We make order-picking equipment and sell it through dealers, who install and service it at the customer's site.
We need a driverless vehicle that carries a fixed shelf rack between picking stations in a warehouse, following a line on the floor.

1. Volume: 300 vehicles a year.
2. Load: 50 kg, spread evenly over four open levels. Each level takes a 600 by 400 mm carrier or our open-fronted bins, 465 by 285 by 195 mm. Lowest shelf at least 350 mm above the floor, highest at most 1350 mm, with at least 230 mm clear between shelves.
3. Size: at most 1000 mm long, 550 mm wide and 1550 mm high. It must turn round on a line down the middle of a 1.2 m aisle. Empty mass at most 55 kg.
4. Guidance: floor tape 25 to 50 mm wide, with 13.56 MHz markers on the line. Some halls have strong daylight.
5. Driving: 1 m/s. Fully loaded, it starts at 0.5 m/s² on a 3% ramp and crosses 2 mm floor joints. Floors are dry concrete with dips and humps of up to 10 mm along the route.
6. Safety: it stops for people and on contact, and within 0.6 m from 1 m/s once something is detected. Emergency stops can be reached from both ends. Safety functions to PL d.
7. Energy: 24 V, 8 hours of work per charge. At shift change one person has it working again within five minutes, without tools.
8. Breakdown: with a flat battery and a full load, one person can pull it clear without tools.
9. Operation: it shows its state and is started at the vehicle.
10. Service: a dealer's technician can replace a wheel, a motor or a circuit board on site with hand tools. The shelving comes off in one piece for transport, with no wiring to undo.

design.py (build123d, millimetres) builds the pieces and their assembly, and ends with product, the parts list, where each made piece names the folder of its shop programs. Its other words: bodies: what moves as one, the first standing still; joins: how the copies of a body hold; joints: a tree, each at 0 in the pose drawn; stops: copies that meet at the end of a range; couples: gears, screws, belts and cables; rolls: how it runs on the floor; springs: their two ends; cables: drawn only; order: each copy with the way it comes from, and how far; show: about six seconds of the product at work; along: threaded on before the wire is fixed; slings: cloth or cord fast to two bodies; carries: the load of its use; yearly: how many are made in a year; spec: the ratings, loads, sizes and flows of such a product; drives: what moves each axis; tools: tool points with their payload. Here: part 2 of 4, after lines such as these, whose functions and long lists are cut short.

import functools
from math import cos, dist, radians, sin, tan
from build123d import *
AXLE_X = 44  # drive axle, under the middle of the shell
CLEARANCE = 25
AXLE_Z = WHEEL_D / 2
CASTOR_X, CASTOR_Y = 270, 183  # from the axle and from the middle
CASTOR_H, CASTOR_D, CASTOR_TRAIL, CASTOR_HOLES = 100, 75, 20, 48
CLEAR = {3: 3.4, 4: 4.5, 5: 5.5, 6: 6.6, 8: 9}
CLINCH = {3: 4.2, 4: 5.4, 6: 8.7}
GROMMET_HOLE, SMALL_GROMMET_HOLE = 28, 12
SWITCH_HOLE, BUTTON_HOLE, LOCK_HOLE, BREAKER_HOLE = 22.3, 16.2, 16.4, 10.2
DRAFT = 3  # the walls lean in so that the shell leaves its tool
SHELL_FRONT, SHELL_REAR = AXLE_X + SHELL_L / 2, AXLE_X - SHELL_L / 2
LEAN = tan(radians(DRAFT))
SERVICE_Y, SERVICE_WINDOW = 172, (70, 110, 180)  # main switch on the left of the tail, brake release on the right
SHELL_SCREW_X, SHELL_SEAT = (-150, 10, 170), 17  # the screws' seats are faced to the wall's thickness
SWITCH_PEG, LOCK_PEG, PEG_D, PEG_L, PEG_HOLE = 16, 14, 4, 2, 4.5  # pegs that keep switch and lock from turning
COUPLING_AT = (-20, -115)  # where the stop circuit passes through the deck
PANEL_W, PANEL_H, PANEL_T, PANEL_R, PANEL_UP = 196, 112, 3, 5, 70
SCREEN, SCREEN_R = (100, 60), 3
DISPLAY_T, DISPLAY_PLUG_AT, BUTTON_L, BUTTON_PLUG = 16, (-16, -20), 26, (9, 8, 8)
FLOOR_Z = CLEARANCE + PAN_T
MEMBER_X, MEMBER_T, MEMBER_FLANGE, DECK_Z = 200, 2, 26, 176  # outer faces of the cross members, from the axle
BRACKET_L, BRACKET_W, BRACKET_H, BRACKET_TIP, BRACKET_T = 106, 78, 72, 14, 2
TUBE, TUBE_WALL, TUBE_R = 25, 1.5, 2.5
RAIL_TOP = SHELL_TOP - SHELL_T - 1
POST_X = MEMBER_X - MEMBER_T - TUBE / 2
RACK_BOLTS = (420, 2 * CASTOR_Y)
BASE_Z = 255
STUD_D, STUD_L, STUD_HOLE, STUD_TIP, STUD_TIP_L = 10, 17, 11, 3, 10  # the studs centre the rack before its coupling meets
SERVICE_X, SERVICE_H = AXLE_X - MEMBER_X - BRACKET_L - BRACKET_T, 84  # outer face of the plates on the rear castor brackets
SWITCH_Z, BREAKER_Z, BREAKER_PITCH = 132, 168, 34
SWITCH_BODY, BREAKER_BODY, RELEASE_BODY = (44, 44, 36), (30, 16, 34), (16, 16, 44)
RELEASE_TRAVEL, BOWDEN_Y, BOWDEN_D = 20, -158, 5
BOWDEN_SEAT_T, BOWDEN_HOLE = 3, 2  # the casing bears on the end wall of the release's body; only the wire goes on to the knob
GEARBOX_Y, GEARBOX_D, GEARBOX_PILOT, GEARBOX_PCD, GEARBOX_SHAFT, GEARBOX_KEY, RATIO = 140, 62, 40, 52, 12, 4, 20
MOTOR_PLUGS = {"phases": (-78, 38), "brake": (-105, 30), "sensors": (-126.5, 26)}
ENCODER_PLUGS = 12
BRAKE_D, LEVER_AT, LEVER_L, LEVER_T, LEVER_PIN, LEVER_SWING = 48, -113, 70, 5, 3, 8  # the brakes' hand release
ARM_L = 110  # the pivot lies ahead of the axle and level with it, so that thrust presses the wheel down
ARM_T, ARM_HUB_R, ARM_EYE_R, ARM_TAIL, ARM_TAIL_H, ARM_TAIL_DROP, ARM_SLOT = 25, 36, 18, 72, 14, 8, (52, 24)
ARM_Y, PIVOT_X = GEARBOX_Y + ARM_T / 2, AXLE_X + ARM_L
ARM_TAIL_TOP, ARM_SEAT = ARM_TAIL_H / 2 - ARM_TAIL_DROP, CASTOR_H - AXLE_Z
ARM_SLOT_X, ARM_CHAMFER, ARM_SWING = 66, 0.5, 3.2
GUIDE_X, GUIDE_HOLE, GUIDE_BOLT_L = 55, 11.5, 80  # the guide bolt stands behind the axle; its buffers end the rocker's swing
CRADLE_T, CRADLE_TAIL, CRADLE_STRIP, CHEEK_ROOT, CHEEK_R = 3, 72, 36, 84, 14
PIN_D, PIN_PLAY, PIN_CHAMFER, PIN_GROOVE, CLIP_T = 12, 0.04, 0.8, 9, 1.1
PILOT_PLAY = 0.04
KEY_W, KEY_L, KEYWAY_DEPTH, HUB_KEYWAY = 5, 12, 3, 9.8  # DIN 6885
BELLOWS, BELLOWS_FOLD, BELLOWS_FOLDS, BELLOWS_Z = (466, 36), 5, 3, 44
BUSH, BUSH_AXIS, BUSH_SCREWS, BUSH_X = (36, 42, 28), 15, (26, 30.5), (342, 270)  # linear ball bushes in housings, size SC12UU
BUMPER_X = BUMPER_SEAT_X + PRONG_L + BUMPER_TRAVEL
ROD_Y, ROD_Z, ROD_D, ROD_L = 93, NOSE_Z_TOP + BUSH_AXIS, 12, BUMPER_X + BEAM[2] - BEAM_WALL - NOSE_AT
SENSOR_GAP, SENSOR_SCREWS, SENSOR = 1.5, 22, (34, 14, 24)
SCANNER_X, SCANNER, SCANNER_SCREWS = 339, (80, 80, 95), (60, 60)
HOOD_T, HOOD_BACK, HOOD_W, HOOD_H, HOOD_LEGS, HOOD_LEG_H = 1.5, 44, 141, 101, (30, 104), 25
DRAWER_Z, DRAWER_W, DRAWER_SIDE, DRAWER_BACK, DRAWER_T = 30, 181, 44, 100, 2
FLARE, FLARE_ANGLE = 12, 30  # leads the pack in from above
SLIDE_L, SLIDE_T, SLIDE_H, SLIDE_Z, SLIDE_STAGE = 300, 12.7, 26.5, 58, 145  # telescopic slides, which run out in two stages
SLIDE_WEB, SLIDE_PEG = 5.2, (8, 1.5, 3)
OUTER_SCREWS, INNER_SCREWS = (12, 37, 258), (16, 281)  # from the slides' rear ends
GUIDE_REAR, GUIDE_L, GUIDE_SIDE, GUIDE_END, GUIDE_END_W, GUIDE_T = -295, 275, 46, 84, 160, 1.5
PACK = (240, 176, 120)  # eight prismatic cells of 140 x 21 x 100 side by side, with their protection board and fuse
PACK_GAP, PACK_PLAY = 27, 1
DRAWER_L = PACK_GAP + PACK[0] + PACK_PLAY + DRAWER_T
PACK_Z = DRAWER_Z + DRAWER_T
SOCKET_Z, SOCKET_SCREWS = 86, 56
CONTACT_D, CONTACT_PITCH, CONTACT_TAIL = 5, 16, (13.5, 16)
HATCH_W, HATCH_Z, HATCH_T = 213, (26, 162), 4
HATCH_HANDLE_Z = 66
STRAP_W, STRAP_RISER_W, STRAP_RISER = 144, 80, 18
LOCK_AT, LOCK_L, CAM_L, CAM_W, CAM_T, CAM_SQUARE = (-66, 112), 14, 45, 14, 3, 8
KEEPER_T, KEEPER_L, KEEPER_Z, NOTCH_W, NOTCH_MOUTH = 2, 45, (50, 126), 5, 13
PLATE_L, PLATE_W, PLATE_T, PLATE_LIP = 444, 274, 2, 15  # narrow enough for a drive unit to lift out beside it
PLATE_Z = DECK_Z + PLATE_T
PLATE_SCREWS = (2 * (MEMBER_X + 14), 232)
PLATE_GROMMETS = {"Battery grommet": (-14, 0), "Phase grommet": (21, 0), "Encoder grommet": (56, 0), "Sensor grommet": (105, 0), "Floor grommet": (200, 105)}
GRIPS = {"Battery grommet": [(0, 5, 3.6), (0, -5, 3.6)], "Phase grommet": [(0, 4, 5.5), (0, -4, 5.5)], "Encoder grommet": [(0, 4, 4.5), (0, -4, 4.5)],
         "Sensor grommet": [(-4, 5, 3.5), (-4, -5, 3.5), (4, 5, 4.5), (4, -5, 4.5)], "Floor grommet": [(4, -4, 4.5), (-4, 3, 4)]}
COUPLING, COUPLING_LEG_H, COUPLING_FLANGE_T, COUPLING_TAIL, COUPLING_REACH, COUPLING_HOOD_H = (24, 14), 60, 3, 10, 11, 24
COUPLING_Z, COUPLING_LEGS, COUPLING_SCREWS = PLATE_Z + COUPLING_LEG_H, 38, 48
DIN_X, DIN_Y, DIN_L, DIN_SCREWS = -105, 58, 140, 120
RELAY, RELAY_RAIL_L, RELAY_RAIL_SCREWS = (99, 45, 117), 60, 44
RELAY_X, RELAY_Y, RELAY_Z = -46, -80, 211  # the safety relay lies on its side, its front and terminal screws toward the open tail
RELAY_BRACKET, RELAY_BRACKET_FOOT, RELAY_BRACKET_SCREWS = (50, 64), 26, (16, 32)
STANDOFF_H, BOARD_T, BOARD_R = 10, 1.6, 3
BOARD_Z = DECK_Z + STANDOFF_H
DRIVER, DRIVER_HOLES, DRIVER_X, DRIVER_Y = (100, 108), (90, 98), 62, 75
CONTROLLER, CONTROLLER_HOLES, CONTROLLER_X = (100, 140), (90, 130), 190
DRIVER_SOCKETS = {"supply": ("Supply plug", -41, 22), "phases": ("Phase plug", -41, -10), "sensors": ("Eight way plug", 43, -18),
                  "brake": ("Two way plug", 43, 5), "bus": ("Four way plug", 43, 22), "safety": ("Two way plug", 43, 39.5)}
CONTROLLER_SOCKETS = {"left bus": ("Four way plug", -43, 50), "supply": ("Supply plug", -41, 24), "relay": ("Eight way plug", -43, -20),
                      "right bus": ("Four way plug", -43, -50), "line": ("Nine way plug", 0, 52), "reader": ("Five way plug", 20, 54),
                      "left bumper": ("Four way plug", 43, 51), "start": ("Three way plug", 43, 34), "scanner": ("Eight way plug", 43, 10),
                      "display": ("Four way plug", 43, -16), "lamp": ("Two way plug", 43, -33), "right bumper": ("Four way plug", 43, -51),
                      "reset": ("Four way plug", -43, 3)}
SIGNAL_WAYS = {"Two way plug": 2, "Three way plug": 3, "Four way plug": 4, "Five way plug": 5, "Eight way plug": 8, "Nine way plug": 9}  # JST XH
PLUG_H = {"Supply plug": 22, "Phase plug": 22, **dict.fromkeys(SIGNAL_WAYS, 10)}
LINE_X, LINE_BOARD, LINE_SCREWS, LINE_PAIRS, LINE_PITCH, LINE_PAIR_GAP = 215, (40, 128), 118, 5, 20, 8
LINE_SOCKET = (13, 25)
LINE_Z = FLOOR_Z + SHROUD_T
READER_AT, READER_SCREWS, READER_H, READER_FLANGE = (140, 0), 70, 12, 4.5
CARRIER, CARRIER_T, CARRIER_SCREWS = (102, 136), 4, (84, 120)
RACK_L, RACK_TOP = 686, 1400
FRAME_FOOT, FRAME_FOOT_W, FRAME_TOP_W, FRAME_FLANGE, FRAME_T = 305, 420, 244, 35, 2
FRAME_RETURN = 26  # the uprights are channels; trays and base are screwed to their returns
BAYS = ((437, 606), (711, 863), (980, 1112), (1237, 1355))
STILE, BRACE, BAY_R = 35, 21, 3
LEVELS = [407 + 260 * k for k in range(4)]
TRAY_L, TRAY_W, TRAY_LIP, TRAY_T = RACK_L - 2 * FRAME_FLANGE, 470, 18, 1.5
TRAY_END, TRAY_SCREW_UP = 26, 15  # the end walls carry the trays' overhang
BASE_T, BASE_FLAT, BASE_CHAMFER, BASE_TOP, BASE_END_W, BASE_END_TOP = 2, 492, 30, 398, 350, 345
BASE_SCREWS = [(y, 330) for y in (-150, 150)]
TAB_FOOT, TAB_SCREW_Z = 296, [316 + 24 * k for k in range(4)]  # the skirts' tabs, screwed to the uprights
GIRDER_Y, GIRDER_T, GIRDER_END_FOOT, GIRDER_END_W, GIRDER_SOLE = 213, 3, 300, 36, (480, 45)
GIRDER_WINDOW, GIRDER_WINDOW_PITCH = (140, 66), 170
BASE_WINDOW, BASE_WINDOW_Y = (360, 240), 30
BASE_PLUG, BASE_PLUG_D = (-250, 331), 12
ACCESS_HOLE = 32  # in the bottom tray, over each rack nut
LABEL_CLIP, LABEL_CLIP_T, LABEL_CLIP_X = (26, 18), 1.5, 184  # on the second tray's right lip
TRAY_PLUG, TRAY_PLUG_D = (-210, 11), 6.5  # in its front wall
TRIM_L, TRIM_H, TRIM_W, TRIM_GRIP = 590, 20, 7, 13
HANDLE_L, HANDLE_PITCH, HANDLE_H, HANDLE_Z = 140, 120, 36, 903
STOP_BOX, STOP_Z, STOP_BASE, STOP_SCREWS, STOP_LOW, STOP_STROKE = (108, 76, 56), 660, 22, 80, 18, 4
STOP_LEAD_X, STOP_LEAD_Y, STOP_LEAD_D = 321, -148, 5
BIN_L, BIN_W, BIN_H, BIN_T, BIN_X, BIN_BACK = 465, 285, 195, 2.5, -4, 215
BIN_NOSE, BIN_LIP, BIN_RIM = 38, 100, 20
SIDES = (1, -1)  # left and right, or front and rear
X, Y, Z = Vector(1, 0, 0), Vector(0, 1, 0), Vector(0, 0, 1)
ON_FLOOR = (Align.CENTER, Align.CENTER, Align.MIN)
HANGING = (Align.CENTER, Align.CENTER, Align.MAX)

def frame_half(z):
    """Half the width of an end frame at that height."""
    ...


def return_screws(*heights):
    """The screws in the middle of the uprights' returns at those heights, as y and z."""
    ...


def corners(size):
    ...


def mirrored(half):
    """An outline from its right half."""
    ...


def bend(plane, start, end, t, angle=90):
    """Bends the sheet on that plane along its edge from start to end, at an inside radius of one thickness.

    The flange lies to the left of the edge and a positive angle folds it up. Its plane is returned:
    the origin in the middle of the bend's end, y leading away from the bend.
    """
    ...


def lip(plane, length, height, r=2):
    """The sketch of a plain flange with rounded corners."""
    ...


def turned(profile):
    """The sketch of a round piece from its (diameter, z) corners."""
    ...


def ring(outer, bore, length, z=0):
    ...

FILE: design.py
# ======== Battery drawer

def make_drawer():
    t, edge, near, far = DRAWER_T, DRAWER_W / 2 - 2 * DRAWER_T, 2 * DRAWER_T, DRAWER_L - 2 * DRAWER_T
    under, side_h, side_l = DRAWER_Z + 2 * t, DRAWER_SIDE - 2 * t, far - near - 4
    with BuildPart() as drawer:
        with BuildSketch() as sole:
            with Locations((DRAWER_L / 2, 0)):
                Rectangle(far - near, 2 * edge)
            chamfer(sole.vertices(), 2)
            with Locations((PACK_GAP + PACK[0] / 2, 0)):
                RectangleRounded(PACK[0] - 50, PACK[1] - 56, 12, mode=Mode.SUBTRACT)
        extrude(amount=t)
        for s in SIDES:
            side = bend(Plane.XY, *[(near + 2, s * edge), (far - 2, s * edge)][::s], t)
            with BuildSketch(side):
                Rectangle(side_l, side_h, align=(Align.CENTER, Align.MIN))
                with Locations((s * side_l / 2, SLIDE_Z - under)):
                    RectangleRounded(2 * (INNER_SCREWS[1] + 9 - far + 2), 20, 4)  # reaches past the pack to the slide's front screw
                with Locations(*[(s * (x - DRAWER_L / 2), SLIDE_Z - under) for x in INNER_SCREWS]):
                    Circle(CLEAR[4] / 2, mode=Mode.SUBTRACT)
            extrude(amount=t)
            extrude(lip(bend(side, (-side_l / 2, side_h), (side_l / 2, side_h), t, -FLARE_ANGLE), side_l, FLARE, 4), t)
        extrude(lip(bend(Plane.XY, (far, edge - 2), (far, 2 - edge), t), 2 * edge - 4, 26, 6), t)
        with BuildSketch(bend(Plane.XY, (near, 2 - edge), (near, edge - 2), t)) as back:
            Rectangle(2 * edge - 4, DRAWER_BACK - 2 * t, align=(Align.CENTER, Align.MIN))
            fillet(back.vertices().group_by(Axis.Y)[-1], 6)
            with Locations((0, HATCH_HANDLE_Z - under)), GridLocations(HANDLE_PITCH, 0, 2, 1):
                Circle(CLEAR[6] / 2, mode=Mode.SUBTRACT)
            with Locations((LOCK_AT[0], LOCK_AT[1] - under)):
                Circle(LOCK_HOLE / 2, mode=Mode.SUBTRACT)
        extrude(amount=t)
    return drawer.part


def make_battery_strap():
    """Steps from the drawer's back wall to the pack, which it pushes into the socket; y is up, z forward."""
    t, foot, ends = DRAWER_T, 24, STRAP_RISER_W / 2
    with BuildPart() as strap:
        with BuildSketch():
            RectangleRounded(STRAP_W, foot, 4)
            with GridLocations(HANDLE_PITCH, 0, 2, 1):
                Circle(CLINCH[6] / 2, mode=Mode.SUBTRACT)
        extrude(amount=t)
        shelf, shelf_l = bend(Plane.XY, (-ends, foot / 2), (ends, foot / 2), t), PACK_GAP - 5 * t
        extrude(lip(shelf, STRAP_RISER_W, shelf_l, 0), t)
        riser = bend(shelf, (-ends, shelf_l), (ends, shelf_l), t, -90)
        extrude(lip(riser, STRAP_RISER_W, STRAP_RISER, 0), t)
        extrude(lip(bend(riser, (-ends, STRAP_RISER), (ends, STRAP_RISER), t, -FLARE_ANGLE), STRAP_RISER_W, FLARE, 4), t)
    return strap.part


def make_hatch():
    with BuildPart() as hatch:
        with BuildSketch():
            with Locations((0, sum(HATCH_Z) / 2 - HATCH_HANDLE_Z)):
                RectangleRounded(HATCH_W, HATCH_Z[1] - HATCH_Z[0], 6)
            with GridLocations(HANDLE_PITCH, 0, 2, 1):
                Circle(CLEAR[6] / 2, mode=Mode.SUBTRACT)
            for x, d in ((0, LOCK_HOLE), (-LOCK_PEG, PEG_HOLE)):
                with Locations((x - LOCK_AT[0], LOCK_AT[1] - HATCH_HANDLE_Z)):
                    Circle(d / 2, mode=Mode.SUBTRACT)
        extrude(amount=HATCH_T)
    return hatch.part


def make_lock_keeper():
    """Shares the right slide's rear screws; x forward from the guide's rear end, y up from the floor."""
    (foot, top), notch, floor = KEEPER_Z, LOCK_L - HATCH_T + CAM_T / 2, LOCK_AT[1] - CAM_W / 2 - 1
    with BuildPart() as keeper:
        with BuildSketch():
            Polygon((1, foot), (KEEPER_L, foot), (KEEPER_L, 2 * SLIDE_Z - foot), (2 * notch - 1, top), (1, top), align=None)
            with Locations((notch, 0)):
                Polygon(*mirrored([(NOTCH_W / 2, floor), (NOTCH_W / 2, floor + CAM_W), (NOTCH_MOUTH / 2, top)]), align=None, mode=Mode.SUBTRACT)
            with Locations(*[(x, SLIDE_Z) for x in OUTER_SCREWS[:2]]):
                Circle(CLEAR[4] / 2, mode=Mode.SUBTRACT)
        extrude(amount=KEEPER_T)
    return keeper.part


def make_lock_cam():
    with BuildPart() as cam:
        with BuildSketch() as outline:
            Circle(CAM_W / 2 + 2)
            Rectangle(CAM_L, CAM_W, align=(Align.MIN, Align.CENTER))
            fillet(outline.vertices().group_by(Axis.X)[-1], 4)
            Rectangle(CAM_SQUARE + 0.2, CAM_SQUARE + 0.2, mode=Mode.SUBTRACT)
        extrude(amount=CAM_T)
    return cam.part


# ======== Electrics

BOARD_POSTS = [(DRIVER_X + x, s * DRIVER_Y + y) for s in SIDES for x, y in corners(DRIVER_HOLES)] + [(CONTROLLER_X + x, y) for x, y in corners(CONTROLLER_HOLES)]
RELAY_BRACKET_HOLES = [(RELAY_BRACKET_SCREWS[0], s * RELAY_BRACKET_SCREWS[1] / 2) for s in SIDES]


def make_electronics_plate():
    t, edge, reach = PLATE_T, PLATE_W / 2 - 2 * PLATE_T, PLATE_L / 2 - 10
    with BuildPart() as plate:
        with BuildSketch():
            RectangleRounded(PLATE_L, 2 * edge, 8)
            with Locations(*corners(PLATE_SCREWS)):
                Circle(CLEAR[4] / 2, mode=Mode.SUBTRACT)
            with Locations((-AXLE_X, 0)):
                with Locations(*PLATE_GROMMETS.values()):
                    Circle(GROMMET_HOLE / 2, mode=Mode.SUBTRACT)
                with Locations(COUPLING_AT), GridLocations(COUPLING_LEGS, 0, 2, 1):
                    Circle(CLEAR[4] / 2, mode=Mode.SUBTRACT)
                with Locations(*BOARD_POSTS):
                    Circle(CLINCH[3] / 2, mode=Mode.SUBTRACT)
                with Locations((DIN_X, DIN_Y)), GridLocations(0, DIN_SCREWS, 1, 2):
                    Circle(CLINCH[4] / 2, mode=Mode.SUBTRACT)
                with Locations((RELAY_X, RELAY_Y)), Locations(*RELAY_BRACKET_HOLES):
                    Circle(CLINCH[4] / 2, mode=Mode.SUBTRACT)
        extrude(amount=t)
        for s in SIDES:
            flange = bend(Plane.XY, (-s * reach, s * edge), (s * reach, s * edge), t)
            extrude(lip(flange, 2 * reach, PLATE_LIP - 2 * t), t)
    return plate.part


def make_relay_bracket():
    """Carries the safety relay's rail upright on its back; x leads forward from there."""
    t, (width, height) = PLATE_T, RELAY_BRACKET
    with BuildPart() as bracket:
        with BuildSketch() as foot:
            with Locations((2 * t, 0)):
                Rectangle(RELAY_BRACKET_FOOT - 2 * t, width, align=(Align.MIN, Align.CENTER))
            fillet(foot.vertices().group_by(Axis.X)[-1], 4)
            with Locations(*RELAY_BRACKET_HOLES):
                Circle(CLEAR[4] / 2, mode=Mode.SUBTRACT)
        extrude(amount=t)
        back = bend(Plane.XY, (2 * t, -width / 2), (2 * t, width / 2), t)
        extrude(lip(back, width, height - 2 * t, 4), t)
        with Locations(back * Pos(0, RELAY_Z - PLATE_Z - 2 * t)), GridLocations(0, RELAY_RAIL_SCREWS, 1, 2):
            Hole(CLINCH[4] / 2, 2 * t)
    return bracket.part


def bare_board(size, holes):
    with BuildPart() as board:
        with BuildSketch():
            RectangleRounded(*size, BOARD_R)
            with Locations(*holes):
                Circle(1.6, mode=Mode.SUBTRACT)
        extrude(amount=BOARD_T)
    return board.part


def make_driver_board():
    return bare_board(DRIVER, corners(DRIVER_HOLES))


def make_controller_board():
    return bare_board(CONTROLLER, corners(CONTROLLER_HOLES))


def make_line_board():
    return bare_board(LINE_BOARD, [(0, s * LINE_SCREWS / 2) for s in SIDES])


# ======== Rack

def make_rack_base():
    t, edge, flat = BASE_T, TRAY_W / 2 - 2 * BASE_T, BASE_FLAT / 2
    under, corner, slant = BASE_Z + 2 * t, TRAY_L / 2 - 2 * t, radians(BASE_CHAMFER)
    tab_l = edge - round(frame_half(BASE_TOP) - FRAME_RETURN)
    with BuildPart() as base:
        with BuildSketch() as sole:
            Rectangle(BASE_FLAT, 2 * edge)
            chamfer(sole.vertices(), 2)
            with Locations((0, BASE_WINDOW_Y)):
                RectangleRounded(*BASE_WINDOW, 30, mode=Mode.SUBTRACT)
            with Locations(*corners(RACK_BOLTS)):
                Circle(STUD_HOLE / 2, mode=Mode.SUBTRACT)
            with Locations(COUPLING_AT):
                RectangleRounded(COUPLING[0] + 4, COUPLING[1] + 4, 2, mode=Mode.SUBTRACT)
                with GridLocations(COUPLING_SCREWS, 0, 2, 1):
                    Circle(CLINCH[4] / 2, mode=Mode.SUBTRACT)
        extrude(amount=t)
        for s in SIDES:
            skirt = bend(Plane.XY, (s * (2 - flat), s * edge), (s * (flat - 2), s * edge), t)
            with BuildSketch(skirt):
                Polygon(*mirrored([(flat - 2, 0), (corner, (corner - flat - 4) * tan(slant)), (corner, BASE_TOP - under)]), align=None)
                if s < 0:
                    with Locations((-BASE_PLUG[0], BASE_PLUG[1] - under)):
                        Circle(BASE_PLUG_D / 2, mode=Mode.SUBTRACT)
            extrude(amount=t)
            for k in SIDES:
                tab = bend(skirt, *[(k * corner, BASE_TOP - under), (k * corner, TAB_FOOT - under)][::k], t)
                extrude(lip(tab, BASE_TOP - TAB_FOOT, tab_l, 4), t)
            ramp = bend(Plane.XY, (s * flat, s * (edge - 2)), (s * flat, s * (2 - edge)), t, BASE_CHAMFER)
            ramp_l = (RACK_L / 2 - FRAME_T - flat - 2 * t) / cos(slant)
            wide_l = (TRAY_L / 2 - flat - 2 * t * sin(slant)) / cos(slant)
            with BuildSketch(ramp):
                Polygon(*mirrored([(edge - 2, 0), (edge - 2, wide_l), (BASE_END_W / 2, wide_l), (BASE_END_W / 2, ramp_l)]), align=None)
            extrude(amount=t)
            end = bend(ramp, (-BASE_END_W / 2, ramp_l), (BASE_END_W / 2, ramp_l), t, 90 - BASE_CHAMFER)
            foot = BASE_Z + end.origin.Z
            extrude(lip(end, BASE_END_W, BASE_END_TOP - foot, 4), t)
            with Locations(*[end * Pos(y, z - foot) for y, z in BASE_SCREWS]):
                Hole(CLINCH[6] / 2, 2 * t)
        with Locations(*[Plane((k * TRAY_L / 2, y, z - BASE_Z), z_dir=k * X) for k in SIDES for y, z in return_screws(*TAB_SCREW_Z)]):
            Hole(CLEAR[6] / 2, 2 * t)
    return base.part


def make_rack_girder():
    """x along the rack, y up from the base's floor, z toward the middle of the rack."""
    t, floor, sole = GIRDER_T, BASE_Z + BASE_T, GIRDER_SOLE[0] / 2
    end, low, high = TRAY_L / 2 - BASE_T - 2 * t, GIRDER_END_FOOT - floor, BASE_TOP - floor
    with BuildPart() as girder:
        with BuildSketch():
            Polygon(*mirrored([(sole, 2 * t), (end, low), (end, high)]), align=None)
            with Locations((0, high / 2)), GridLocations(GIRDER_WINDOW_PITCH, 0, 3, 1):
                RectangleRounded(*GIRDER_WINDOW, 20, mode=Mode.SUBTRACT)
        extrude(amount=t)
        extrude(lip(bend(Plane.XY, (sole, 2 * t), (-sole, 2 * t), t), 2 * sole, GIRDER_SOLE[1] - 2 * t, 4), t)
        with Locations(*[Plane((s * RACK_BOLTS[0] / 2, 0, GIRDER_Y - RACK_BOLTS[1] / 2), z_dir=Y) for s in SIDES]):
            Hole(STUD_HOLE / 2 + 0.5, 2 * t)
        for s in SIDES:
            extrude(lip(bend(Plane.XY, *[(s * end, high), (s * end, low)][::s], t), high - low, GIRDER_END_W - 2 * t, 4), t)
        with Locations(*[Plane((s * (end + 2 * t), z - floor, GIRDER_Y - y), z_dir=s * X) for s in SIDES for y, z in return_screws(*TAB_SCREW_Z) if y > 0]):
            Hole(CLEAR[6] / 2, 2 * t)
    return girder.part


def trim_section():
    with BuildSketch(Plane.YZ) as section:
        RectangleRounded(TRIM_W, TRIM_H, 2, align=(Align.CENTER, Align.MIN))
        Rectangle(BASE_T, TRIM_GRIP, align=(Align.CENTER, Align.MIN), mode=Mode.SUBTRACT)
    return section.sketch


def make_edge_strip():
    with BuildPart() as strip:
        extrude(trim_section(), TRIM_L / 2, both=True)
    return strip.part


FOOT_HOLES, TRAY_HOLES = return_screws(*TAB_SCREW_Z), return_screws(*[z + TRAY_SCREW_UP for z in LEVELS])
RETURN_HOLES = FOOT_HOLES + TRAY_HOLES


def make_end_frame():
    """x across the vehicle, y up from the floor, z toward the middle of the rack."""
    t = FRAME_T
    edge = [(frame_half(z) - 2 * t, z) for z in (FRAME_FOOT, RACK_TOP)]
    with BuildSketch() as bays:
        for low, high in BAYS:
            a, b = Vector(frame_half(low) - STILE, low), Vector(frame_half(high) - STILE, high)
            Polygon(*mirrored([(a.X, a.Y), (b.X, b.Y)]), align=None)
            for s in SIDES:
                start, end = Vector(s * a.X, a.Y), Vector(-s * b.X, b.Y)
                with Locations((start + end) / 2):
                    Rectangle((end - start).length, BRACE, rotation=X.get_signed_angle(end - start, Z), mode=Mode.SUBTRACT)
        fillet(bays.vertices(), BAY_R)
    with BuildPart() as frame:
        with BuildSketch():
            Polygon(*mirrored(edge), align=None)
            add(bays.sketch, mode=Mode.SUBTRACT)
            with Locations(*BASE_SCREWS):
                Circle(CLEAR[6] / 2, mode=Mode.SUBTRACT)
            with Locations((0, HANDLE_Z)), GridLocations(HANDLE_PITCH, 0, 2, 1):
                Circle(CLINCH[6] / 2, mode=Mode.SUBTRACT)
            with Locations((0, STOP_Z - STOP_LOW)):
                Circle(6.25, mode=Mode.SUBTRACT)
                with GridLocations(STOP_SCREWS, 0, 2, 1):
                    Circle(CLEAR[4] / 2, mode=Mode.SUBTRACT)
        extrude(amount=t)
        for s in SIDES:
            ends = [(s * x, y) for x, y in edge][::-s]
            upright, length, depth = bend(Plane.XY, *ends, t), dist(*ends), FRAME_FLANGE - 4 * t
            extrude(lip(upright, length, depth, 0), t)
            extrude(lip(bend(upright, (-length / 2, depth), (length / 2, depth), t), length, FRAME_RETURN - 2 * t, 4), t)
        with Locations(*[(y, z, FRAME_FLANGE) for y, z in RETURN_HOLES]):
            Hole(CLINCH[6] / 2, 2 * t)
    return frame.part


def tray(level):
    """A pan whose end walls rise toward the uprights and run on unbroken between them."""
    t, z = TRAY_T, LEVELS[level]
    edge, end, upright = TRAY_W / 2 - 2 * t, TRAY_L / 2 - 2 * t, round(frame_half(z))
    with BuildPart() as part:
        with BuildSketch() as sole:
            Rectangle(2 * end, 2 * edge)
            chamfer(sole.vertices(), 2)
            if level == 0:
                with Locations(*corners(RACK_BOLTS)):
                    Circle(ACCESS_HOLE / 2, mode=Mode.SUBTRACT)
        extrude(amount=t)
        for s in SIDES:
            extrude(lip(bend(Plane.XY, (s * (2 - end), s * edge), (s * (end - 2), s * edge), t), 2 * end - 4, TRAY_LIP - 2 * t), t)
            with BuildSketch(bend(Plane.XY, (s * end, s * (edge - 2)), (s * end, s * (2 - edge)), t)) as wall:
                Polygon(*mirrored([(edge - 2, 0), (edge - 2, TRAY_LIP - 2 * t), (upright, TRAY_END - 2 * t)]), align=None)
                fillet(wall.vertices().group_by(Axis.Y)[1], 2)
                with Locations(*[(y, TRAY_SCREW_UP - 2 * t) for y, _ in return_screws(z + TRAY_SCREW_UP)]):
                    Circle(CLEAR[6] / 2, mode=Mode.SUBTRACT)
                if level == 1 and s > 0:
                    with Locations((-TRAY_PLUG[0], TRAY_PLUG[1] - 2 * t)):
                        Circle(TRAY_PLUG_D / 2, mode=Mode.SUBTRACT)
            extrude(amount=t)
    return part.part


def make_bottom_tray():
    return tray(0)


def make_second_tray():
    return tray(1)


def make_third_tray():
    return tray(2)


def make_top_tray():
    return tray(3)


# ======== Bought units

def make_gearbox():
    with BuildPart() as case:
        pilot = GEARBOX_PILOT - PILOT_PLAY
        revolve(turned([(8.2, -56), (GEARBOX_D, -56), (GEARBOX_D, 0), (pilot, 0), (pilot, 2.5), (pilot - 1, 3), (12.2, 3), (12.2, -14),
                        (50, -14), (50, -32.2), (40, -32.2), (40, -50), (8.2, -50)]), Axis.Z)
        with PolarLocations(GEARBOX_PCD / 2, 4, 45):
            Cylinder(2.5, 12, align=HANGING, mode=Mode.SUBTRACT)
    return case.part


def make_gearbox_output():
    with BuildPart() as output:
        shaft = GEARBOX_SHAFT - 0.02
        revolve(turned([(0, -32), (48, -32), (48, -14.2), (shaft, -14.2), (shaft, 20.5), (shaft - 1, 21), (0, 21)]), Axis.Z)
        with Locations((0, 0, 6)):
            Box(GEARBOX_SHAFT / 2 + 1.5, GEARBOX_KEY - 0.02, 14, align=(Align.MIN, Align.CENTER, Align.MIN))
    return output.part


def motor_section(profile, plug, size):
    z, reach = MOTOR_PLUGS[plug]
    with BuildPart() as section:
        revolve(turned(profile), Axis.Z)
        with Locations((reach, 0, z)):
            Box(10, *size, align=(Align.MAX, Align.CENTER, Align.CENTER))
    return section.part


def make_motor_stator():
    return motor_section([(8.2, -100), (58, -100), (60, -99), (60, -56), (8.2, -56), (8.2, -61), (32, -61), (32, -95), (8.2, -95)], "phases", (20, 14))


def make_motor_brake():
    with BuildPart() as brake:
        add(motor_section([(8.2, -120), (BRAKE_D, -120), (BRAKE_D, -100), (8.2, -100), (8.2, -102.7), (39, -102.7), (39, -106.3), (8.2, -106.3)], "brake", (10, 7)))
        travel = BRAKE_D / 2 * tan(radians(LEVER_SWING))
        for s in SIDES:
            with Locations(Plane((s * BRAKE_D / 2, 0, LEVER_AT), z_dir=s * X)):
                Hole(LEVER_PIN / 2 + 0.05, 4)  # the lever's pivot
            with Locations((0, s * BRAKE_D / 2, LEVER_AT + LEVER_PIN / 2)):
                Box(LEVER_PIN + 0.2, 8, LEVER_PIN + travel, align=HANGING, mode=Mode.SUBTRACT)  # ends its swing
    return brake.part


def make_brake_lever():
    """A yoke round the brake, with its handle along x; its release cam is left out."""
    with BuildPart() as lever:
        with BuildSketch():
            Circle(BRAKE_D / 2 + 4)
            with Locations((-4, 0)):
                Rectangle(BRAKE_D, 2 * BRAKE_D, align=(Align.MAX, Align.CENTER), mode=Mode.SUBTRACT)
            with Locations((LEVER_L / 2, 0)):
                SlotCenterToCenter(LEVER_L, 8)
            Circle(BRAKE_D / 2 + 0.5, mode=Mode.SUBTRACT)
            with Locations((LEVER_L, 0)):
                Circle(1, mode=Mode.SUBTRACT)
        extrude(amount=LEVER_T / 2, both=True)
        with Locations(*[Plane(way * (BRAKE_D / 2 - 3), z_dir=way) for way in (X, Y, -Y)]):
            Cylinder(LEVER_PIN / 2, 5, align=ON_FLOOR)
    return lever.part


def make_release_body():
    with BuildPart() as body:
        barrel, tail = RELEASE_BODY[0], -BRACKET_T - RELEASE_BODY[2]
        revolve(turned([(6.1, tail), (barrel, tail), (barrel, 0), (22, 0), (21, 3), (6.1, 3)]), Axis.Z)
        add(ring(barrel, BOWDEN_HOLE, BOWDEN_SEAT_T, tail))
        with Locations((0, 0, -10)):
            Cylinder(5, RELEASE_TRAVEL + 6, align=HANGING, mode=Mode.SUBTRACT)
    return body.part


def make_release_knob():
    tail, rest = BOWDEN_SEAT_T - BRACKET_T - RELEASE_BODY[2], -16 - RELEASE_TRAVEL
    with BuildPart() as knob:
        revolve(turned([(0, tail), (6, tail), (6, rest), (9.8, rest), (9.8, rest + 6), (6, rest + 6), (6, 16), (28, 18), (28, 24), (0, 24)]), Axis.Z)
        fillet(knob.edges().group_by(Axis.Z)[-1], 3)
    return knob.part


def make_motor_encoder():
    """Two separate systems in one housing, each with a plug of its own: one for the driver, one for the safety relay."""
    z, reach = MOTOR_PLUGS["sensors"]
    with BuildPart() as encoder:
        revolve(turned([(0, -133), (40, -133), (40, -120), (8.2, -120), (8.2, -123), (28, -123), (28, -130), (0, -130)]), Axis.Z)
        with Locations((reach, 0, z)), GridLocations(0, ENCODER_PLUGS, 1, 2):
            Box(10, 10, 7, align=(Align.MAX, Align.CENTER, Align.CENTER))
    return encoder.part


def make_motor_rotor():
    """Shaft with sun pinion, magnets, brake disc and code disc."""
    with BuildPart() as rotor:
        revolve(turned([(0, -129), (8, -129), (8, -127), (26, -127), (26, -126), (8, -126), (8, -106), (38, -106), (38, -103), (8, -103), (8, -94.8), (31, -94.8),
                        (31, -61.2), (8, -61.2), (8, -48), (12, -48), (12, -32.2), (0, -32.2)]), Axis.Z)
    return rotor.part


def make_castor_plate():
    with BuildPart() as plate:
        with BuildSketch(Plane.XY.offset(CASTOR_H)):
            RectangleRounded(60, 60, 6)
            with GridLocations(CASTOR_HOLES, CASTOR_HOLES, 2, 2):
                Circle(CLEAR[6] / 2, mode=Mode.SUBTRACT)
        extrude(amount=-2)
        revolve(turned([(0, 81), (18, 81), (18, 83.9), (10, 83.9), (10, 92), (42, 92), (42, 95), (36, 98), (0, 98)]), Axis.Z)
    return plate.part


def make_castor_fork():
    axle = (-CASTOR_TRAIL, CASTOR_D / 2)
    with BuildPart() as fork:
        add(ring(44, 10.1, 7.9, 84))
        for y in (13.5, -16):
            with BuildSketch(Plane.XZ.offset(y)) as leg:
                Polygon((-15, 88), (axle[0] - 11, 56), (axle[0] - 9, axle[1] - 10), (axle[0] + 6, axle[1] - 10), (15, 76), (15, 88), align=None)
                fillet(leg.vertices().filter_by(lambda v: v.Y < 60), 7)
            extrude(amount=2.5)
        with Locations(Plane((axle[0], 0, axle[1]), z_dir=Y)):
            revolve(turned([(0, -17.5), (12, -17.5), (12, -16), (8, -16), (8, 16), (12, 16), (12, 17.5), (0, 17.5)]).moved(Location(Plane((axle[0], 0, axle[1]), z_dir=Y))),
                    Axis((axle[0], 0, axle[1]), Y))
    return fork.part


def make_castor_wheel():
    with BuildPart() as wheel:
        half = [(8.1, 13.4), (22, 13.4), (24, 6), (56, 6), (58, 12.5), (CASTOR_D, 12.5)]
        revolve(turned([*half, *[(d, -z) for d, z in reversed(half)]]), Axis.Z)
        fillet(wheel.edges().filter_by(GeomType.CIRCLE).group_by(SortBy.RADIUS)[-1], 4)
    return wheel.part


def make_battery_pack():
    with BuildPart() as pack:
        Box(*PACK, align=ON_FLOOR)
        fillet(pack.edges(), 3)
        with Locations((PACK[0] / 2, 0, SOCKET_Z - PACK_Z)):
            Box(14, 33.6, 15.6, align=(Align.MIN, Align.CENTER, Align.CENTER))  # keyed blind-mate plug
        chamfer(pack.edges().group_by(Axis.X)[-1], 2.5)
        with Locations(Plane((PACK[0] / 2 + 14, 0, SOCKET_Z - PACK_Z), x_dir=Y, z_dir=X)), GridLocations(CONTACT_PITCH, 0, 2, 1):
            Hole(CONTACT_D / 2, 10)
        with Locations(*[(s * (PACK[0] / 2 - 30), 0, PACK[2]) for s in SIDES]):
            Box(28, 90, 18, align=HANGING, mode=Mode.SUBTRACT)  # grips
    return pack.part


def slide_member(start, end, height):
    """A member of a telescopic slide: x from the rear end, y from the guide's wall toward the drawer. Its ball cages are left out."""
    with BuildPart() as member:
        with Locations((0, start)):
            Box(SLIDE_L, end - start, height, align=(Align.MIN, Align.MIN, Align.CENTER))
    return member.part


def slide_peg(x, y, travel=0):
    """A peg of the middle member or, with its travel, the groove that it runs in."""
    length, reach, width = SLIDE_PEG
    with BuildPart() as peg:
        with Locations((x + travel / 2, y, 5)):
            Box(length + abs(travel), 2 * reach + 0.2 * bool(travel), width + 0.2 * bool(travel))
    return peg.part


def make_outer_slide():
    with BuildPart() as outer:
        add(slide_member(0, SLIDE_T - 1.5, SLIDE_H))
        add(slide_member(SLIDE_WEB, SLIDE_T, SLIDE_H - 4), mode=Mode.SUBTRACT)
        add(slide_peg(SLIDE_L - 10, SLIDE_WEB, -SLIDE_STAGE), mode=Mode.SUBTRACT)
        with Locations(*[Plane((x, 0, 0), z_dir=Y) for x in OUTER_SCREWS]):
            Hole(2, SLIDE_T)
    return outer.part


def make_middle_slide():
    with BuildPart() as middle:
        add(slide_member(SLIDE_WEB + 0.1, SLIDE_T - 1, SLIDE_H - 4.1))
        add(slide_member(SLIDE_T - SLIDE_WEB - 0.1, SLIDE_T, SLIDE_H - 9), mode=Mode.SUBTRACT)
        add(slide_peg(SLIDE_L - 10, SLIDE_WEB))
        add(slide_peg(10, SLIDE_T - SLIDE_WEB))
    return middle.part


def make_inner_slide():
    with BuildPart() as inner:
        add(slide_member(SLIDE_T - SLIDE_WEB, SLIDE_T, SLIDE_H - 9.1))
        add(slide_peg(10, SLIDE_T - SLIDE_WEB, SLIDE_STAGE), mode=Mode.SUBTRACT)
        with Locations(*[Plane((x, SLIDE_T, 0), z_dir=Y) for x in INNER_SCREWS]):
            Hole(2, SLIDE_T)
    return inner.part


def make_battery_socket():
    with BuildPart() as socket:
        with BuildSketch():
            RectangleRounded(SOCKET_SCREWS + 12, 28, 4)
            with GridLocations(SOCKET_SCREWS, 0, 2, 1):
                Circle(2, mode=Mode.SUBTRACT)
        extrude(amount=8)
        with Locations((0, 0, -3)):
            Box(40, 22, 21, align=ON_FLOOR)
            Box(34, 16, 12, align=ON_FLOOR, mode=Mode.SUBTRACT)
        with GridLocations(CONTACT_PITCH, 0, 2, 1):
            add(make_socket_contact(), mode=Mode.SUBTRACT)
    return socket.part


def make_socket_contact():
    reach, rise = CONTACT_TAIL
    with BuildPart() as contact:
        with Locations((0, 0, -2)):
            Cylinder(CONTACT_D / 2, reach + 2, align=ON_FLOOR)
        with Locations(Plane((0, -3, reach), z_dir=Y)):
            Cylinder(3, rise + 3, align=ON_FLOOR)  # crimp barrel
    return contact.part

def make_coupling_socket():
    """The vehicle's half of the connector that mates as the rack is set down."""
    with BuildPart() as socket:
        with BuildSketch():
            RectangleRounded(COUPLING_LEGS + 12, COUPLING[1] + 2, 3)
            with GridLocations(COUPLING_LEGS, 0, 2, 1):
                Circle(CLEAR[4] / 2, mode=Mode.SUBTRACT)
        extrude(amount=COUPLING_FLANGE_T)
        with BuildSketch(Plane.XY.offset(-COUPLING_TAIL)):
            Rectangle(*COUPLING)
        extrude(amount=COUPLING_TAIL + BASE_Z + BASE_T + COUPLING_REACH - 1.5 - COUPLING_Z)
        chamfer(socket.edges().group_by(Axis.Z)[-1], 2.5)
    return socket.part


def make_coupling_plug():
    with BuildPart() as plug:
        with BuildSketch():
            RectangleRounded(COUPLING_SCREWS + 12, COUPLING[1] + 10, 3)
            with GridLocations(COUPLING_SCREWS, 0, 2, 1):
                Circle(CLEAR[4] / 2, mode=Mode.SUBTRACT)
        extrude(amount=COUPLING_FLANGE_T)
        with BuildSketch():
            RectangleRounded(COUPLING[0] + 8, COUPLING[1] + 8, 2)
        extrude(amount=COUPLING_HOOD_H)
        Box(COUPLING[0] + 0.2, COUPLING[1] + 0.2, COUPLING_REACH, align=ON_FLOOR, mode=Mode.SUBTRACT)
    return plug.part


def make_lock_body():
    with BuildPart() as body:
        revolve(turned([(10.1, 0.1 - LOCK_L), (16, 0.1 - LOCK_L), (16, 0), (33, 0), (33, 3), (31, 4), (10.1, 4)]), Axis.Z)
        with Locations((-LOCK_PEG, 0)):
            Cylinder(PEG_D / 2, PEG_L, align=HANGING)
        revolve(turned([(9, 1), (16, 1), (16, 4), (9, 4)]).rotate(Axis.Z, -15), Axis.Z, 120, mode=Mode.SUBTRACT)  # its quarter turn
    return body.part


def make_lock_plug():
    with BuildPart() as plug:
        revolve(turned([(0, -LOCK_L), (10, -LOCK_L), (10, 4.1), (18, 4.1), (18, 7), (0, 7)]), Axis.Z)
        revolve(turned([(9, 1.1), (15.6, 1.1), (15.6, 4.1), (9, 4.1)]).rotate(Axis.Z, -15), Axis.Z, 30)
        with Locations((0, 0, 7)):
            Box(26, 5, 12, align=ON_FLOOR)
        with BuildSketch(Plane.XY.offset(-LOCK_L)):
            Rectangle(CAM_SQUARE, CAM_SQUARE)
            Circle(5, mode=Mode.INTERSECT)
        extrude(amount=0.2 - CAM_T)
        with Locations((0, 0, 0.2 - LOCK_L - CAM_T)):
            Cylinder(2, 10, align=ON_FLOOR, mode=Mode.SUBTRACT)
    return plug.part


def make_handle():
    with BuildPart() as handle:
        with BuildSketch(Plane.XZ) as bow:
            Polygon(*mirrored([(HANDLE_L / 2, 0), (HANDLE_L / 2 - 2, HANDLE_H)]), align=None)
            Polygon(*mirrored([(HANDLE_L / 2 - 20, 0), (HANDLE_L / 2 - 22, HANDLE_H - 10)]), align=None, mode=Mode.SUBTRACT)
            fillet(bow.vertices().group_by(Axis.Y)[-1], 18)
            fillet(bow.vertices().filter_by(lambda v: abs(v.Y - HANDLE_H + 10) < 0.01 and abs(v.X) < HANDLE_L / 2 - 15), 10)
        extrude(amount=10, both=True)
        fillet(handle.edges().filter_by(lambda e: abs(e.center().Y) > 9.9 and e.center().Z > 0.1), 3)
        with GridLocations(HANDLE_PITCH, 0, 2, 1):
            Hole(CLEAR[6] / 2, HANDLE_H)
        with Locations((0, 0, 8)), GridLocations(HANDLE_PITCH, 0, 2, 1):
            Cylinder(5.5, HANDLE_H, align=ON_FLOOR, mode=Mode.SUBTRACT)
    return handle.part


def make_stop_base():
    with BuildPart() as base:
        with BuildSketch():
            RectangleRounded(*STOP_BOX[:2], 6)
        extrude(amount=STOP_BASE)
        with Locations((0, -STOP_LOW, 0)):
            Cylinder(6, 5, align=HANGING)
            with GridLocations(STOP_SCREWS, 0, 2, 1):
                Cylinder(2, 12, align=ON_FLOOR, mode=Mode.SUBTRACT)
    return base.part


def make_stop_lid():
    with BuildPart() as lid:
        with BuildSketch(Plane.XY.offset(STOP_BASE)):
            RectangleRounded(*STOP_BOX[:2], 6)
        extrude(amount=STOP_BOX[2] - STOP_BASE)
        fillet(lid.edges().group_by(Axis.Z)[-1], 4)
        with BuildSketch(Plane.XY.offset(STOP_BASE)):
            RectangleRounded(STOP_BOX[0] - 6, STOP_BOX[1] - 6, 3)
        extrude(amount=STOP_BOX[2] - STOP_BASE - 3, mode=Mode.SUBTRACT)
        Hole(8.1, STOP_BOX[2])
    return lid.part


def make_stop_collar():
    with BuildPart() as collar:
        revolve(turned([(16.2, 0), (38, 0), (38, 2), (27, 4), (27, 12), (16.2, 12)]), Axis.Z)
    return collar.part


def make_stop_head():
    neck = 12 + STOP_STROKE
    with BuildPart() as head:
        revolve(turned([(0, -9), (22, -9), (22, -3), (16, -3), (16, neck), (30, neck), (30, neck + 11), (0, neck + 11)]), Axis.Z)
        fillet(head.edges().group_by(Axis.Z)[-1], 6)
    return head.part


def make_display():
    with BuildPart() as display:
        Box(SCREEN[0] + 18, SCREEN[1] + 14, DISPLAY_T, align=HANGING)
        add(Pos(*DISPLAY_PLUG_AT, -DISPLAY_T) * Rot(180, 0, 0) * board_plug(4, 2.5, 5.8, PLUG_H["Four way plug"], 2.45))
        with BuildSketch():
            RectangleRounded(SCREEN[0] - 0.6, SCREEN[1] - 0.6, SCREEN_R)
        extrude(amount=PANEL_T - 0.5)
    return display.part


def make_panel_button():
    with BuildPart() as button:
        revolve(turned([(0, -BUTTON_L), (13, -BUTTON_L), (13, -16), (16, -16), (16, 0), (19, 0), (18, 1.6), (13.6, 1.6), (13.6, 1), (13, 1), (13, 1.8), (0, 1.8)]), Axis.Z)
        with Locations((0, 0, -BUTTON_L)):
            Box(*BUTTON_PLUG, align=HANGING)  # its keyed plug, in place
            Box(2, BUTTON_PLUG[1] + 3, BUTTON_PLUG[2] / 2, align=HANGING)
    return button.part


def make_main_switch():
    with BuildPart() as switch:
        with BuildSketch(Plane.XY.offset(-BRACKET_T)):
            RectangleRounded(*SWITCH_BODY[:2], 5)
        extrude(amount=-SWITCH_BODY[2])
        with Locations((0, 0, -BRACKET_T)):
            Cylinder(11, 11, align=ON_FLOOR)
            Box(6, 19, 26, align=ON_FLOOR)
            with Locations((-SWITCH_PEG, 0)):
                Cylinder(PEG_D / 2, PEG_L, align=ON_FLOOR)
    return switch.part


def make_breaker():
    with BuildPart() as breaker:
        with Locations((0, 0, -BRACKET_T)):
            Box(*BREAKER_BODY, align=HANGING)
            Cylinder(5, 10, align=ON_FLOOR)
            Cylinder(3, 15, align=ON_FLOOR)
    return breaker.part


def make_scanner():
    with BuildPart() as scanner:
        with BuildSketch():
            RectangleRounded(*SCANNER[:2], 8)
        extrude(amount=46)
        revolve(turned([(0, 46), (72, 46), (62, 86), (68, 86), (68, SCANNER[2] - 2), (64, SCANNER[2]), (0, SCANNER[2])]), Axis.Z)  # it scans 67 above its foot
        with Locations(*corners(SCANNER_SCREWS)):
            Cylinder(2, 8, align=ON_FLOOR, mode=Mode.SUBTRACT)
    return scanner.part


def make_rod_bush():
    with BuildPart() as bush:
        with BuildSketch(Plane.YZ):
            Polygon(*mirrored([(BUSH[1] / 2, 0), (BUSH[1] / 2, BUSH[2] - 4), (10, BUSH[2] - 4), (6, BUSH[2])]), align=None)
            with Locations((0, BUSH_AXIS)):
                Circle(ROD_D / 2 + 0.02, mode=Mode.SUBTRACT)
        extrude(amount=BUSH[0] / 2, both=True)
        with Locations(*corners(BUSH_SCREWS)):
            Cylinder(2.5, 12, align=ON_FLOOR, mode=Mode.SUBTRACT)
    return bush.part


def make_bellows():
    """Closes the gap behind the bumper, and folds up against the shell."""
    def folds(inset):
        count, length = 2 * BELLOWS_FOLDS, BUMPER_X - SHELL_FRONT + (BELLOWS_Z - CLEARANCE) * LEAN
        with BuildPart() as solid:
            for k in range(count + 1):
                less = 2 * (inset + BELLOWS_FOLD * (k % 2))
                with BuildSketch(Plane.XY.offset(length * k / count).rotated((-DRAFT * k / count, 0, 0))):
                    Rectangle(BELLOWS[0] - less, BELLOWS[1] - less)
            loft(ruled=True)
        return solid.part

    with BuildPart() as bellows:
        add(folds(0))
        add(folds(1.2), mode=Mode.SUBTRACT)
    return bellows.part


def make_bumper_switch():
    with BuildPart() as switch:
        Box(*SENSOR, align=ON_FLOOR)
        fillet(switch.edges().filter_by(Axis.Z), 1.5)
        with GridLocations(SENSOR_SCREWS, 0, 2, 1):
            Cylinder(1.5, 8, align=ON_FLOOR, mode=Mode.SUBTRACT)
    return switch.part


def make_marker_reader():
    with BuildPart() as reader:
        with BuildSketch():
            RectangleRounded(42, READER_SCREWS + 12, 4)
            with GridLocations(0, READER_SCREWS, 1, 2):
                Circle(CLEAR[4] / 2, mode=Mode.SUBTRACT)
        extrude(amount=READER_FLANGE)
        with BuildSketch():
            RectangleRounded(42, 56, 4)
        extrude(amount=READER_H)
    return reader.part


def make_antistatic_strap():
    with BuildPart() as strap:
        with BuildSketch(Plane.XZ):
            drop = CLEARANCE - 0.2
            Polygon((10, 0), (-10, 0), (-36, 2 - drop), (-60, 2 - drop), (-60, -drop), (-35.2, -drop), (-9.2, -2), (10, -2), align=None)
        extrude(amount=10, both=True)
        Hole(CLEAR[6] / 2, 3)
    return strap.part


def make_din_rail(length, screws):
    """Top hat rail 35 x 7.5 to EN 60715."""
    with BuildPart() as rail:
        with BuildSketch(Plane.XZ):
            Polygon(*mirrored([(13.5, 0), (13.5, 6.5), (17.5, 6.5), (17.5, 7.5), (12.5, 7.5), (12.5, 1)]), align=None)
        extrude(amount=length / 2, both=True)
        with GridLocations(0, screws, 1, 2):
            Hole(CLEAR[4] / 2, 2)
    return rail.part


def rail_device(width, height, reach=45):
    """A modular device whose foot clips over the rail's lips."""
    with BuildPart() as device:
        with BuildSketch(Plane.XZ):
            Polygon(*mirrored([(17.5, 7.5), (17.5, 6.5), (16.9, 6.5), (18.5, 3), (reach, 3), (reach, height - 8), (22.5, height - 8), (22.5, height)]), align=None)
        extrude(amount=width / 2, both=True)
        if width >= 12:
            with Locations((0, 0, height - 8)), GridLocations(70, 12, 2, int(width // 12)):
                Hole(2.5, 3)  # terminal screws
    return device.part


def board_plug(ways, pitch, depth, height, overhang):
    """A keyed header with its plug in place."""
    length = (ways - 1) * pitch + 2 * overhang
    with BuildPart() as plug:
        Box(depth, length, height * 0.6, align=ON_FLOOR)
        Box(depth - 1.6, length - 1.6, height, align=ON_FLOOR)
        with Locations((depth / 2 - 0.8, 0, height * 0.6)):
            Box(1.6, 2, height * 0.4, align=ON_FLOOR)
    return plug.part


def signal_plug(name):
    return board_plug(SIGNAL_WAYS[name], 2.5, 5.8, PLUG_H[name], 2.45)


def make_optical_part():
    with BuildPart() as part:
        revolve(turned([(0, 0), (5.8, 0), (5.8, 1), (5, 1), (5, 8.6), (0, 8.6)]), Axis.Z)
        fillet(part.edges().group_by(Axis.Z)[-1], 2.4)
    return part.part


def make_bin():
    """Open-fronted storage bin; its nose points to -y."""
    def hull(inset):
        front, half = -BIN_L + inset, BIN_W / 2 - 5 - inset
        with BuildPart() as solid:
            with BuildSketch(Plane.YZ):
                Polygon((BIN_NOSE + front, inset), (-8 - inset, inset), (-5 - inset, BIN_H + inset), (front, BIN_H + inset), (front, 60 + inset / 3), align=None)
            extrude(amount=half, both=True)
            fillet(solid.edges().filter_by(lambda e: abs(e.center().X) > half - 0.1 and e.center().Z < BIN_H - 1), 8 - inset)
        return solid.part

    with BuildPart() as tote:
        add(hull(0))
        with BuildSketch(Plane.XY.offset(BIN_H)):
            RectangleRounded(BIN_W, BIN_L - 8, 10, align=(Align.CENTER, Align.MAX))
        extrude(amount=-BIN_RIM)
        with Locations(*[(0, y, 10) for y in (BIN_NOSE - BIN_L + 4, -24)]):
            Box(BIN_W, 5, BIN_H - BIN_RIM, align=ON_FLOOR)  # stacking ribs
        with Locations((0, -BIN_L + 2, BIN_LIP - 19)):
            Box(BIN_W - 36, 7, 38)  # label holder
        add(hull(BIN_T), mode=Mode.SUBTRACT)
        with BuildSketch(Plane.XZ.offset(BIN_L - 6)):
            with Locations((0, BIN_LIP)):
                RectangleRounded(BIN_W - 44, BIN_H, 6, align=(Align.CENTER, Align.MIN))
        extrude(amount=12, mode=Mode.SUBTRACT)
        with BuildSketch(Plane.YZ):
            Polygon((-BIN_L - 4, BIN_H - BIN_RIM), (76 - BIN_L, BIN_H + 0.3), (-BIN_L - 4, BIN_H + 0.3), align=None)
        extrude(amount=BIN_W, both=True, mode=Mode.SUBTRACT)
    return tote.part


# ======== Standard parts

BUTTON_HEADS = {3: (5.7, 1.65), 4: (7.6, 2.2), 5: (9.5, 2.75), 6: (10.5, 3.3)}
CAP_HEADS = {5: 8.5, 6: 10, 8: 13}
CLINCH_BODIES = {3: (6.3, 1.5), 4: (7.9, 2), 6: (11, 4)}


def hex_key(d, z):
    with BuildSketch(Plane.XY.offset(z)) as socket:
        RegularPolygon(0.32 * d, 6, major_radius=False)
    return socket.sketch


def make_button_screw(d, length):
    head, high = BUTTON_HEADS[d]
    with BuildPart() as screw:
        revolve(turned([(0, -length), (d, -length), (d, 0), (head, 0), (head, 0.15 * high), (0.9 * head, 0.4 * high), (0.8 * d, high), (0, high)]), Axis.Z)
        extrude(hex_key(d, high), -0.6 * high, mode=Mode.SUBTRACT)
    return screw.part


def make_cap_screw(d, length):
    with BuildPart() as screw:
        Cylinder(d / 2, length, align=HANGING)
        Cylinder(CAP_HEADS[d] / 2, d, align=ON_FLOOR)
        extrude(hex_key(1.25 * d, d), -d / 2, mode=Mode.SUBTRACT)
    return screw.part


def make_nut(d, flats, height, collar=0):
    with BuildPart() as nut:
        with BuildSketch():
            RegularPolygon(flats / 2, 6, major_radius=False)
        extrude(amount=height)
        if collar:
            Cylinder(0.47 * flats, height + collar, align=ON_FLOOR)
        Hole(d / 2, height + collar)
    return nut.part


def make_flange_nut():
    with BuildPart() as nut:
        add(ring(21.8, STUD_D, 1.5))
        add(make_nut(STUD_D, 15, 10))
    return nut.part


def make_guide_bolt():
    with BuildPart() as bolt:
        with BuildSketch():
            RegularPolygon(6.5, 6, major_radius=False)
        extrude(amount=5.3)
        Cylinder(4, GUIDE_BOLT_L, align=HANGING)
    return bolt.part


def flanged(bore, body, length, flange, flange_t):
    """A bush, rivet nut or clinch nut: its body hangs below z = 0 and its flange stands above."""
    with BuildPart() as part:
        revolve(turned([(bore, -length), (body, -length), (body, 0), (flange, 0), (flange, flange_t), (bore, flange_t)]), Axis.Z)
    return part.part


def make_clinch_nut(d):
    return flanged(d, CLINCH[d], 0.9, *CLINCH_BODIES[d])


def make_grommet(hole, bore, sheet):
    with BuildPart() as grommet:
        revolve(turned([(bore, -2), (hole + 1, -2), (hole + 3, 0), (hole, 0), (hole, sheet), (hole + 4, sheet), (hole + 3, sheet + 2), (bore, sheet + 2)]), Axis.Z)
    return grommet.part


def make_split_grommet(name):
    with BuildPart() as grommet:
        add(make_grommet(GROMMET_HOLE, 0, PLATE_T))
        for x, y, d in GRIPS[name]:
            with Locations((x, y)):
                Hole(d / 2)
    return grommet.part


def make_blanking_plug(hole, sheet, cap):
    with BuildPart() as plug:
        revolve(turned([(0, -6), (hole - 1, -6), (hole + 0.8, -sheet), (hole, -sheet), (hole, 0), (hole + 4, 0), (hole + 2, cap), (0, cap)]), Axis.Z)
    return plug.part


def make_lead_clip():
    height = RACK_L / 2 - FRAME_T - STOP_LEAD_X
    with BuildPart() as clip:
        Box(19, 19, 1.5, align=ON_FLOOR)
        with BuildSketch(Plane.YZ):
            Rectangle(3, height, align=(Align.CENTER, Align.MIN))
            with Locations((0, height)):
                Circle(STOP_LEAD_D / 2 + 1.2)
                Circle(STOP_LEAD_D / 2, mode=Mode.SUBTRACT)
        extrude(amount=2, both=True)
    return clip.part


def make_label_clip():
    """Grips a tray's lip; z = 0 is the lip's edge."""
    (width, height), t = LABEL_CLIP, LABEL_CLIP_T
    with BuildPart() as clip:
        with BuildSketch(Plane.YZ) as section:
            half = TRAY_T / 2
            Polygon((-half - t, -height), (-half, -height), (-half, 0), (half, 0), (half, -12), (half + t, -12), (half + t, t), (-half - t, t), align=None)
            fillet(section.vertices().group_by(Axis.Y)[-1], t)
        extrude(amount=width / 2, both=True)
    return clip.part


def make_bonding_nut():
    with BuildPart() as nut:
        add(ring(20, 4, 1.2))
        add(make_nut(4, 7, 4.4))
    return nut.part


def make_e_clip():
    with BuildPart() as clip:
        with BuildSketch():
            Circle(18.5 / 2)
            Circle(PIN_GROOVE / 2, mode=Mode.SUBTRACT)
            Rectangle(10, 0.82 * PIN_GROOVE, align=(Align.MIN, Align.CENTER), mode=Mode.SUBTRACT)
        extrude(amount=CLIP_T)
    return clip.part


def make_circlip(outer, bore, thickness):
    with BuildPart() as clip:
        add(ring(outer, bore, thickness))
        Box(outer, bore / 4, 4, align=(Align.MIN, Align.CENTER, Align.CENTER), mode=Mode.SUBTRACT)
    return clip.part


def make_key():
    with BuildPart() as key:
        with BuildSketch():
            SlotOverall(KEY_L - 0.1, KEY_W - 0.01)
        extrude(amount=KEY_W)
    return key.part


# ======== Where the copies stand

def at(point, up=Z, x=None):
    """A place whose z axis points along up."""
    return Location(Plane(point, x_dir=x, z_dir=up))


def on_axle(s, out=0):
    return at((AXLE_X, s * (GEARBOX_Y + out), AXLE_Z), s * Y, Z)


def on_pivot(s, way, out):
    return at((PIVOT_X, s * ARM_Y + way * out, AXLE_Z), way * Y, -X)


def on_guide(s, z, up=Z):
    return at((AXLE_X - GUIDE_X, s * ARM_Y, z), up, X)


def on_frame(s, y, z, out=0, way=1):
    return at((s * (RACK_L / 2 + out), y, z), s * way * X, s * Y)


def on_hatch(y, z, out=0, way=1):
    return at((GUIDE_REAR - HATCH_T - out, y, z), -way * X, -Y)


def on_rod(s, x, way=1):
    return at((x, s * ROD_Y, ROD_Z), way * X, Z)


def on_service(s, z, y=0):
    return at((SERVICE_X, s * SERVICE_Y + y, z), -X, -Y)


def on_drawer_side(s, x, y, way=1):
    return at((GUIDE_REAR + x, s * y, SLIDE_Z), s * way * Y)


CASTORS = [Pos(AXLE_X + x, y) for x, y in corners((2 * CASTOR_X, 2 * CASTOR_Y))]
FRONT_CASTOR_BOLTS, CASTOR_BOLTS = ([castor * Pos(x, y) for castor in row for x, y in corners((CASTOR_HOLES, CASTOR_HOLES))] for row in (CASTORS[:2], CASTORS[2:]))
PLATE_BOLTS = [Pos(AXLE_X + x, y) for x, y in corners(PLATE_SCREWS)]
SHELL_BOLTS = [Pos(x, s * CASTOR_Y) for s in SIDES for x in SHELL_SCREW_X]
HOOD_BOLTS = [Pos(SCANNER_X + x, y) for x, y in corners(HOOD_LEGS)]
ROD_BUSHES = [Pos(x, s * ROD_Y) for x in BUSH_X for s in SIDES]
BREAKERS = [on_service(1, BREAKER_Z, s * BREAKER_PITCH / 2) for s in SIDES]
LINE_BOLTS = [Pos(LINE_X, s * LINE_SCREWS / 2) for s in SIDES]
READER_BOLTS = [Pos(READER_AT[0], READER_AT[1] + s * READER_SCREWS / 2) for s in SIDES]
CARRIER_BOLTS = [Pos(*READER_AT) * Pos(x, y) for x, y in corners(CARRIER_SCREWS)]
RELAY_BRACKET_BOLTS = [Pos(RELAY_X + x, RELAY_Y + y) for x, y in RELAY_BRACKET_HOLES]
COUPLING_POSTS, COUPLING_BOLTS = ([Pos(*COUPLING_AT) * Pos(s * pitch / 2, 0) for s in SIDES] for pitch in (COUPLING_LEGS, COUPLING_SCREWS))
DIN_FOOT, RELAY_FOOT = Pos(DIN_X, DIN_Y, PLATE_Z), at((RELAY_X, RELAY_Y, RELAY_Z), -X, Y)
DIN_BOLTS = [foot * Pos(0, s * pitch / 2) for foot, pitch in ((DIN_FOOT, DIN_SCREWS), (RELAY_FOOT, RELAY_RAIL_SCREWS)) for s in SIDES]
LINE_PAIR_Y = [LINE_PITCH * (k - (LINE_PAIRS - 1) / 2) for k in range(LINE_PAIRS)]
TRAYS = ["Bottom tray", "Second tray", "Third tray", "Top tray"]
SLIDE_MEMBERS = ["Outer slide", "Middle slide", "Inner slide"]
DOWN = Rot(180, 0, 0)

TAIL_TRAVEL = (ARM_L + GUIDE_X) * tan(radians(ARM_SWING))
STOP_D, STOP_BORE, BUMP_H, GUIDE_NUT_H, GUIDE_WASHER_T = 15, 7.6, 10, 6.8, 2
CAP_Z = round(AXLE_Z + ARM_TAIL_TOP + TAIL_TRAVEL + 0.5 + BUMP_H, 1)
REBOUND_Z = FLOOR_Z + CRADLE_T + GUIDE_NUT_H
REBOUND_H = round(AXLE_Z + ARM_TAIL_TOP - ARM_TAIL_H - TAIL_TRAVEL - REBOUND_Z - 0.5, 1)

# Every socket: its board, its kind and the middle of its foot.
SOCKETS = {(side, name): (f"Driver board-{k}", kind, Vector(DRIVER_X + x, s * DRIVER_Y + y, BOARD_Z + BOARD_T))
           for k, s, side in ((1, 1, "left"), (2, -1, "right")) for name, (kind, x, y) in DRIVER_SOCKETS.items()}
SOCKETS |= {("controller", name): ("Controller board-1", kind, Vector(CONTROLLER_X + x, y, BOARD_Z + BOARD_T)) for name, (kind, x, y) in CONTROLLER_SOCKETS.items()}
SOCKETS["line", "out"] = ("Line board-1", "Eight way plug", Vector(LINE_X + LINE_SOCKET[0], LINE_SOCKET[1], LINE_Z + BOARD_T))

places = {
    "Pan": [Pos(AXLE_X, 0, CLEARANCE)],
    "Front cross member": [at((AXLE_X + MEMBER_X - MEMBER_T, 0, FLOOR_Z), X, Y)],
    "Rear cross member": [at((AXLE_X - MEMBER_X + MEMBER_T, 0, FLOOR_Z), -X, -Y)],
    "Castor bracket": [at((AXLE_X - MEMBER_X, s * CASTOR_Y, CASTOR_H), Z, -X) for s in SIDES],
    "Post": [Pos(AXLE_X + x, y, FLOOR_Z) for x, y in corners((2 * POST_X, 2 * CASTOR_Y))],
    "Rail": [Pos(0, s * CASTOR_Y, RAIL_TOP - TUBE / 2) for s in SIDES],
    "Rack boss": [Pos(x, y, RAIL_TOP) for x, y in corners(RACK_BOLTS)],
    "Battery guide": [Pos(GUIDE_REAR, 0, FLOOR_Z)],
    "Switch plate": [on_service(1, CASTOR_H) * Pos(0, 0, -BRACKET_T)],
    "Release plate": [on_service(-1, CASTOR_H) * Pos(0, 0, -BRACKET_T)],
    "Rivet nut": [bolt * Pos(0, 0, RAIL_TOP) for bolt in SHELL_BOLTS],

    "Castor plate": CASTORS,
    "Castor fork": CASTORS,
    "Castor wheel": [castor * at((-CASTOR_TRAIL, 0, CASTOR_D / 2), Y, Z) for castor in CASTORS],
    "Castor screw": [bolt * Pos(0, 0, CASTOR_H - 2) * DOWN for bolt in CASTOR_BOLTS],
    "Castor nut": [bolt * Pos(0, 0, CASTOR_H + BRACKET_T) for bolt in CASTOR_BOLTS],

    "Cradle": [Pos(AXLE_X, s * ARM_Y, FLOOR_Z) for s in SIDES],
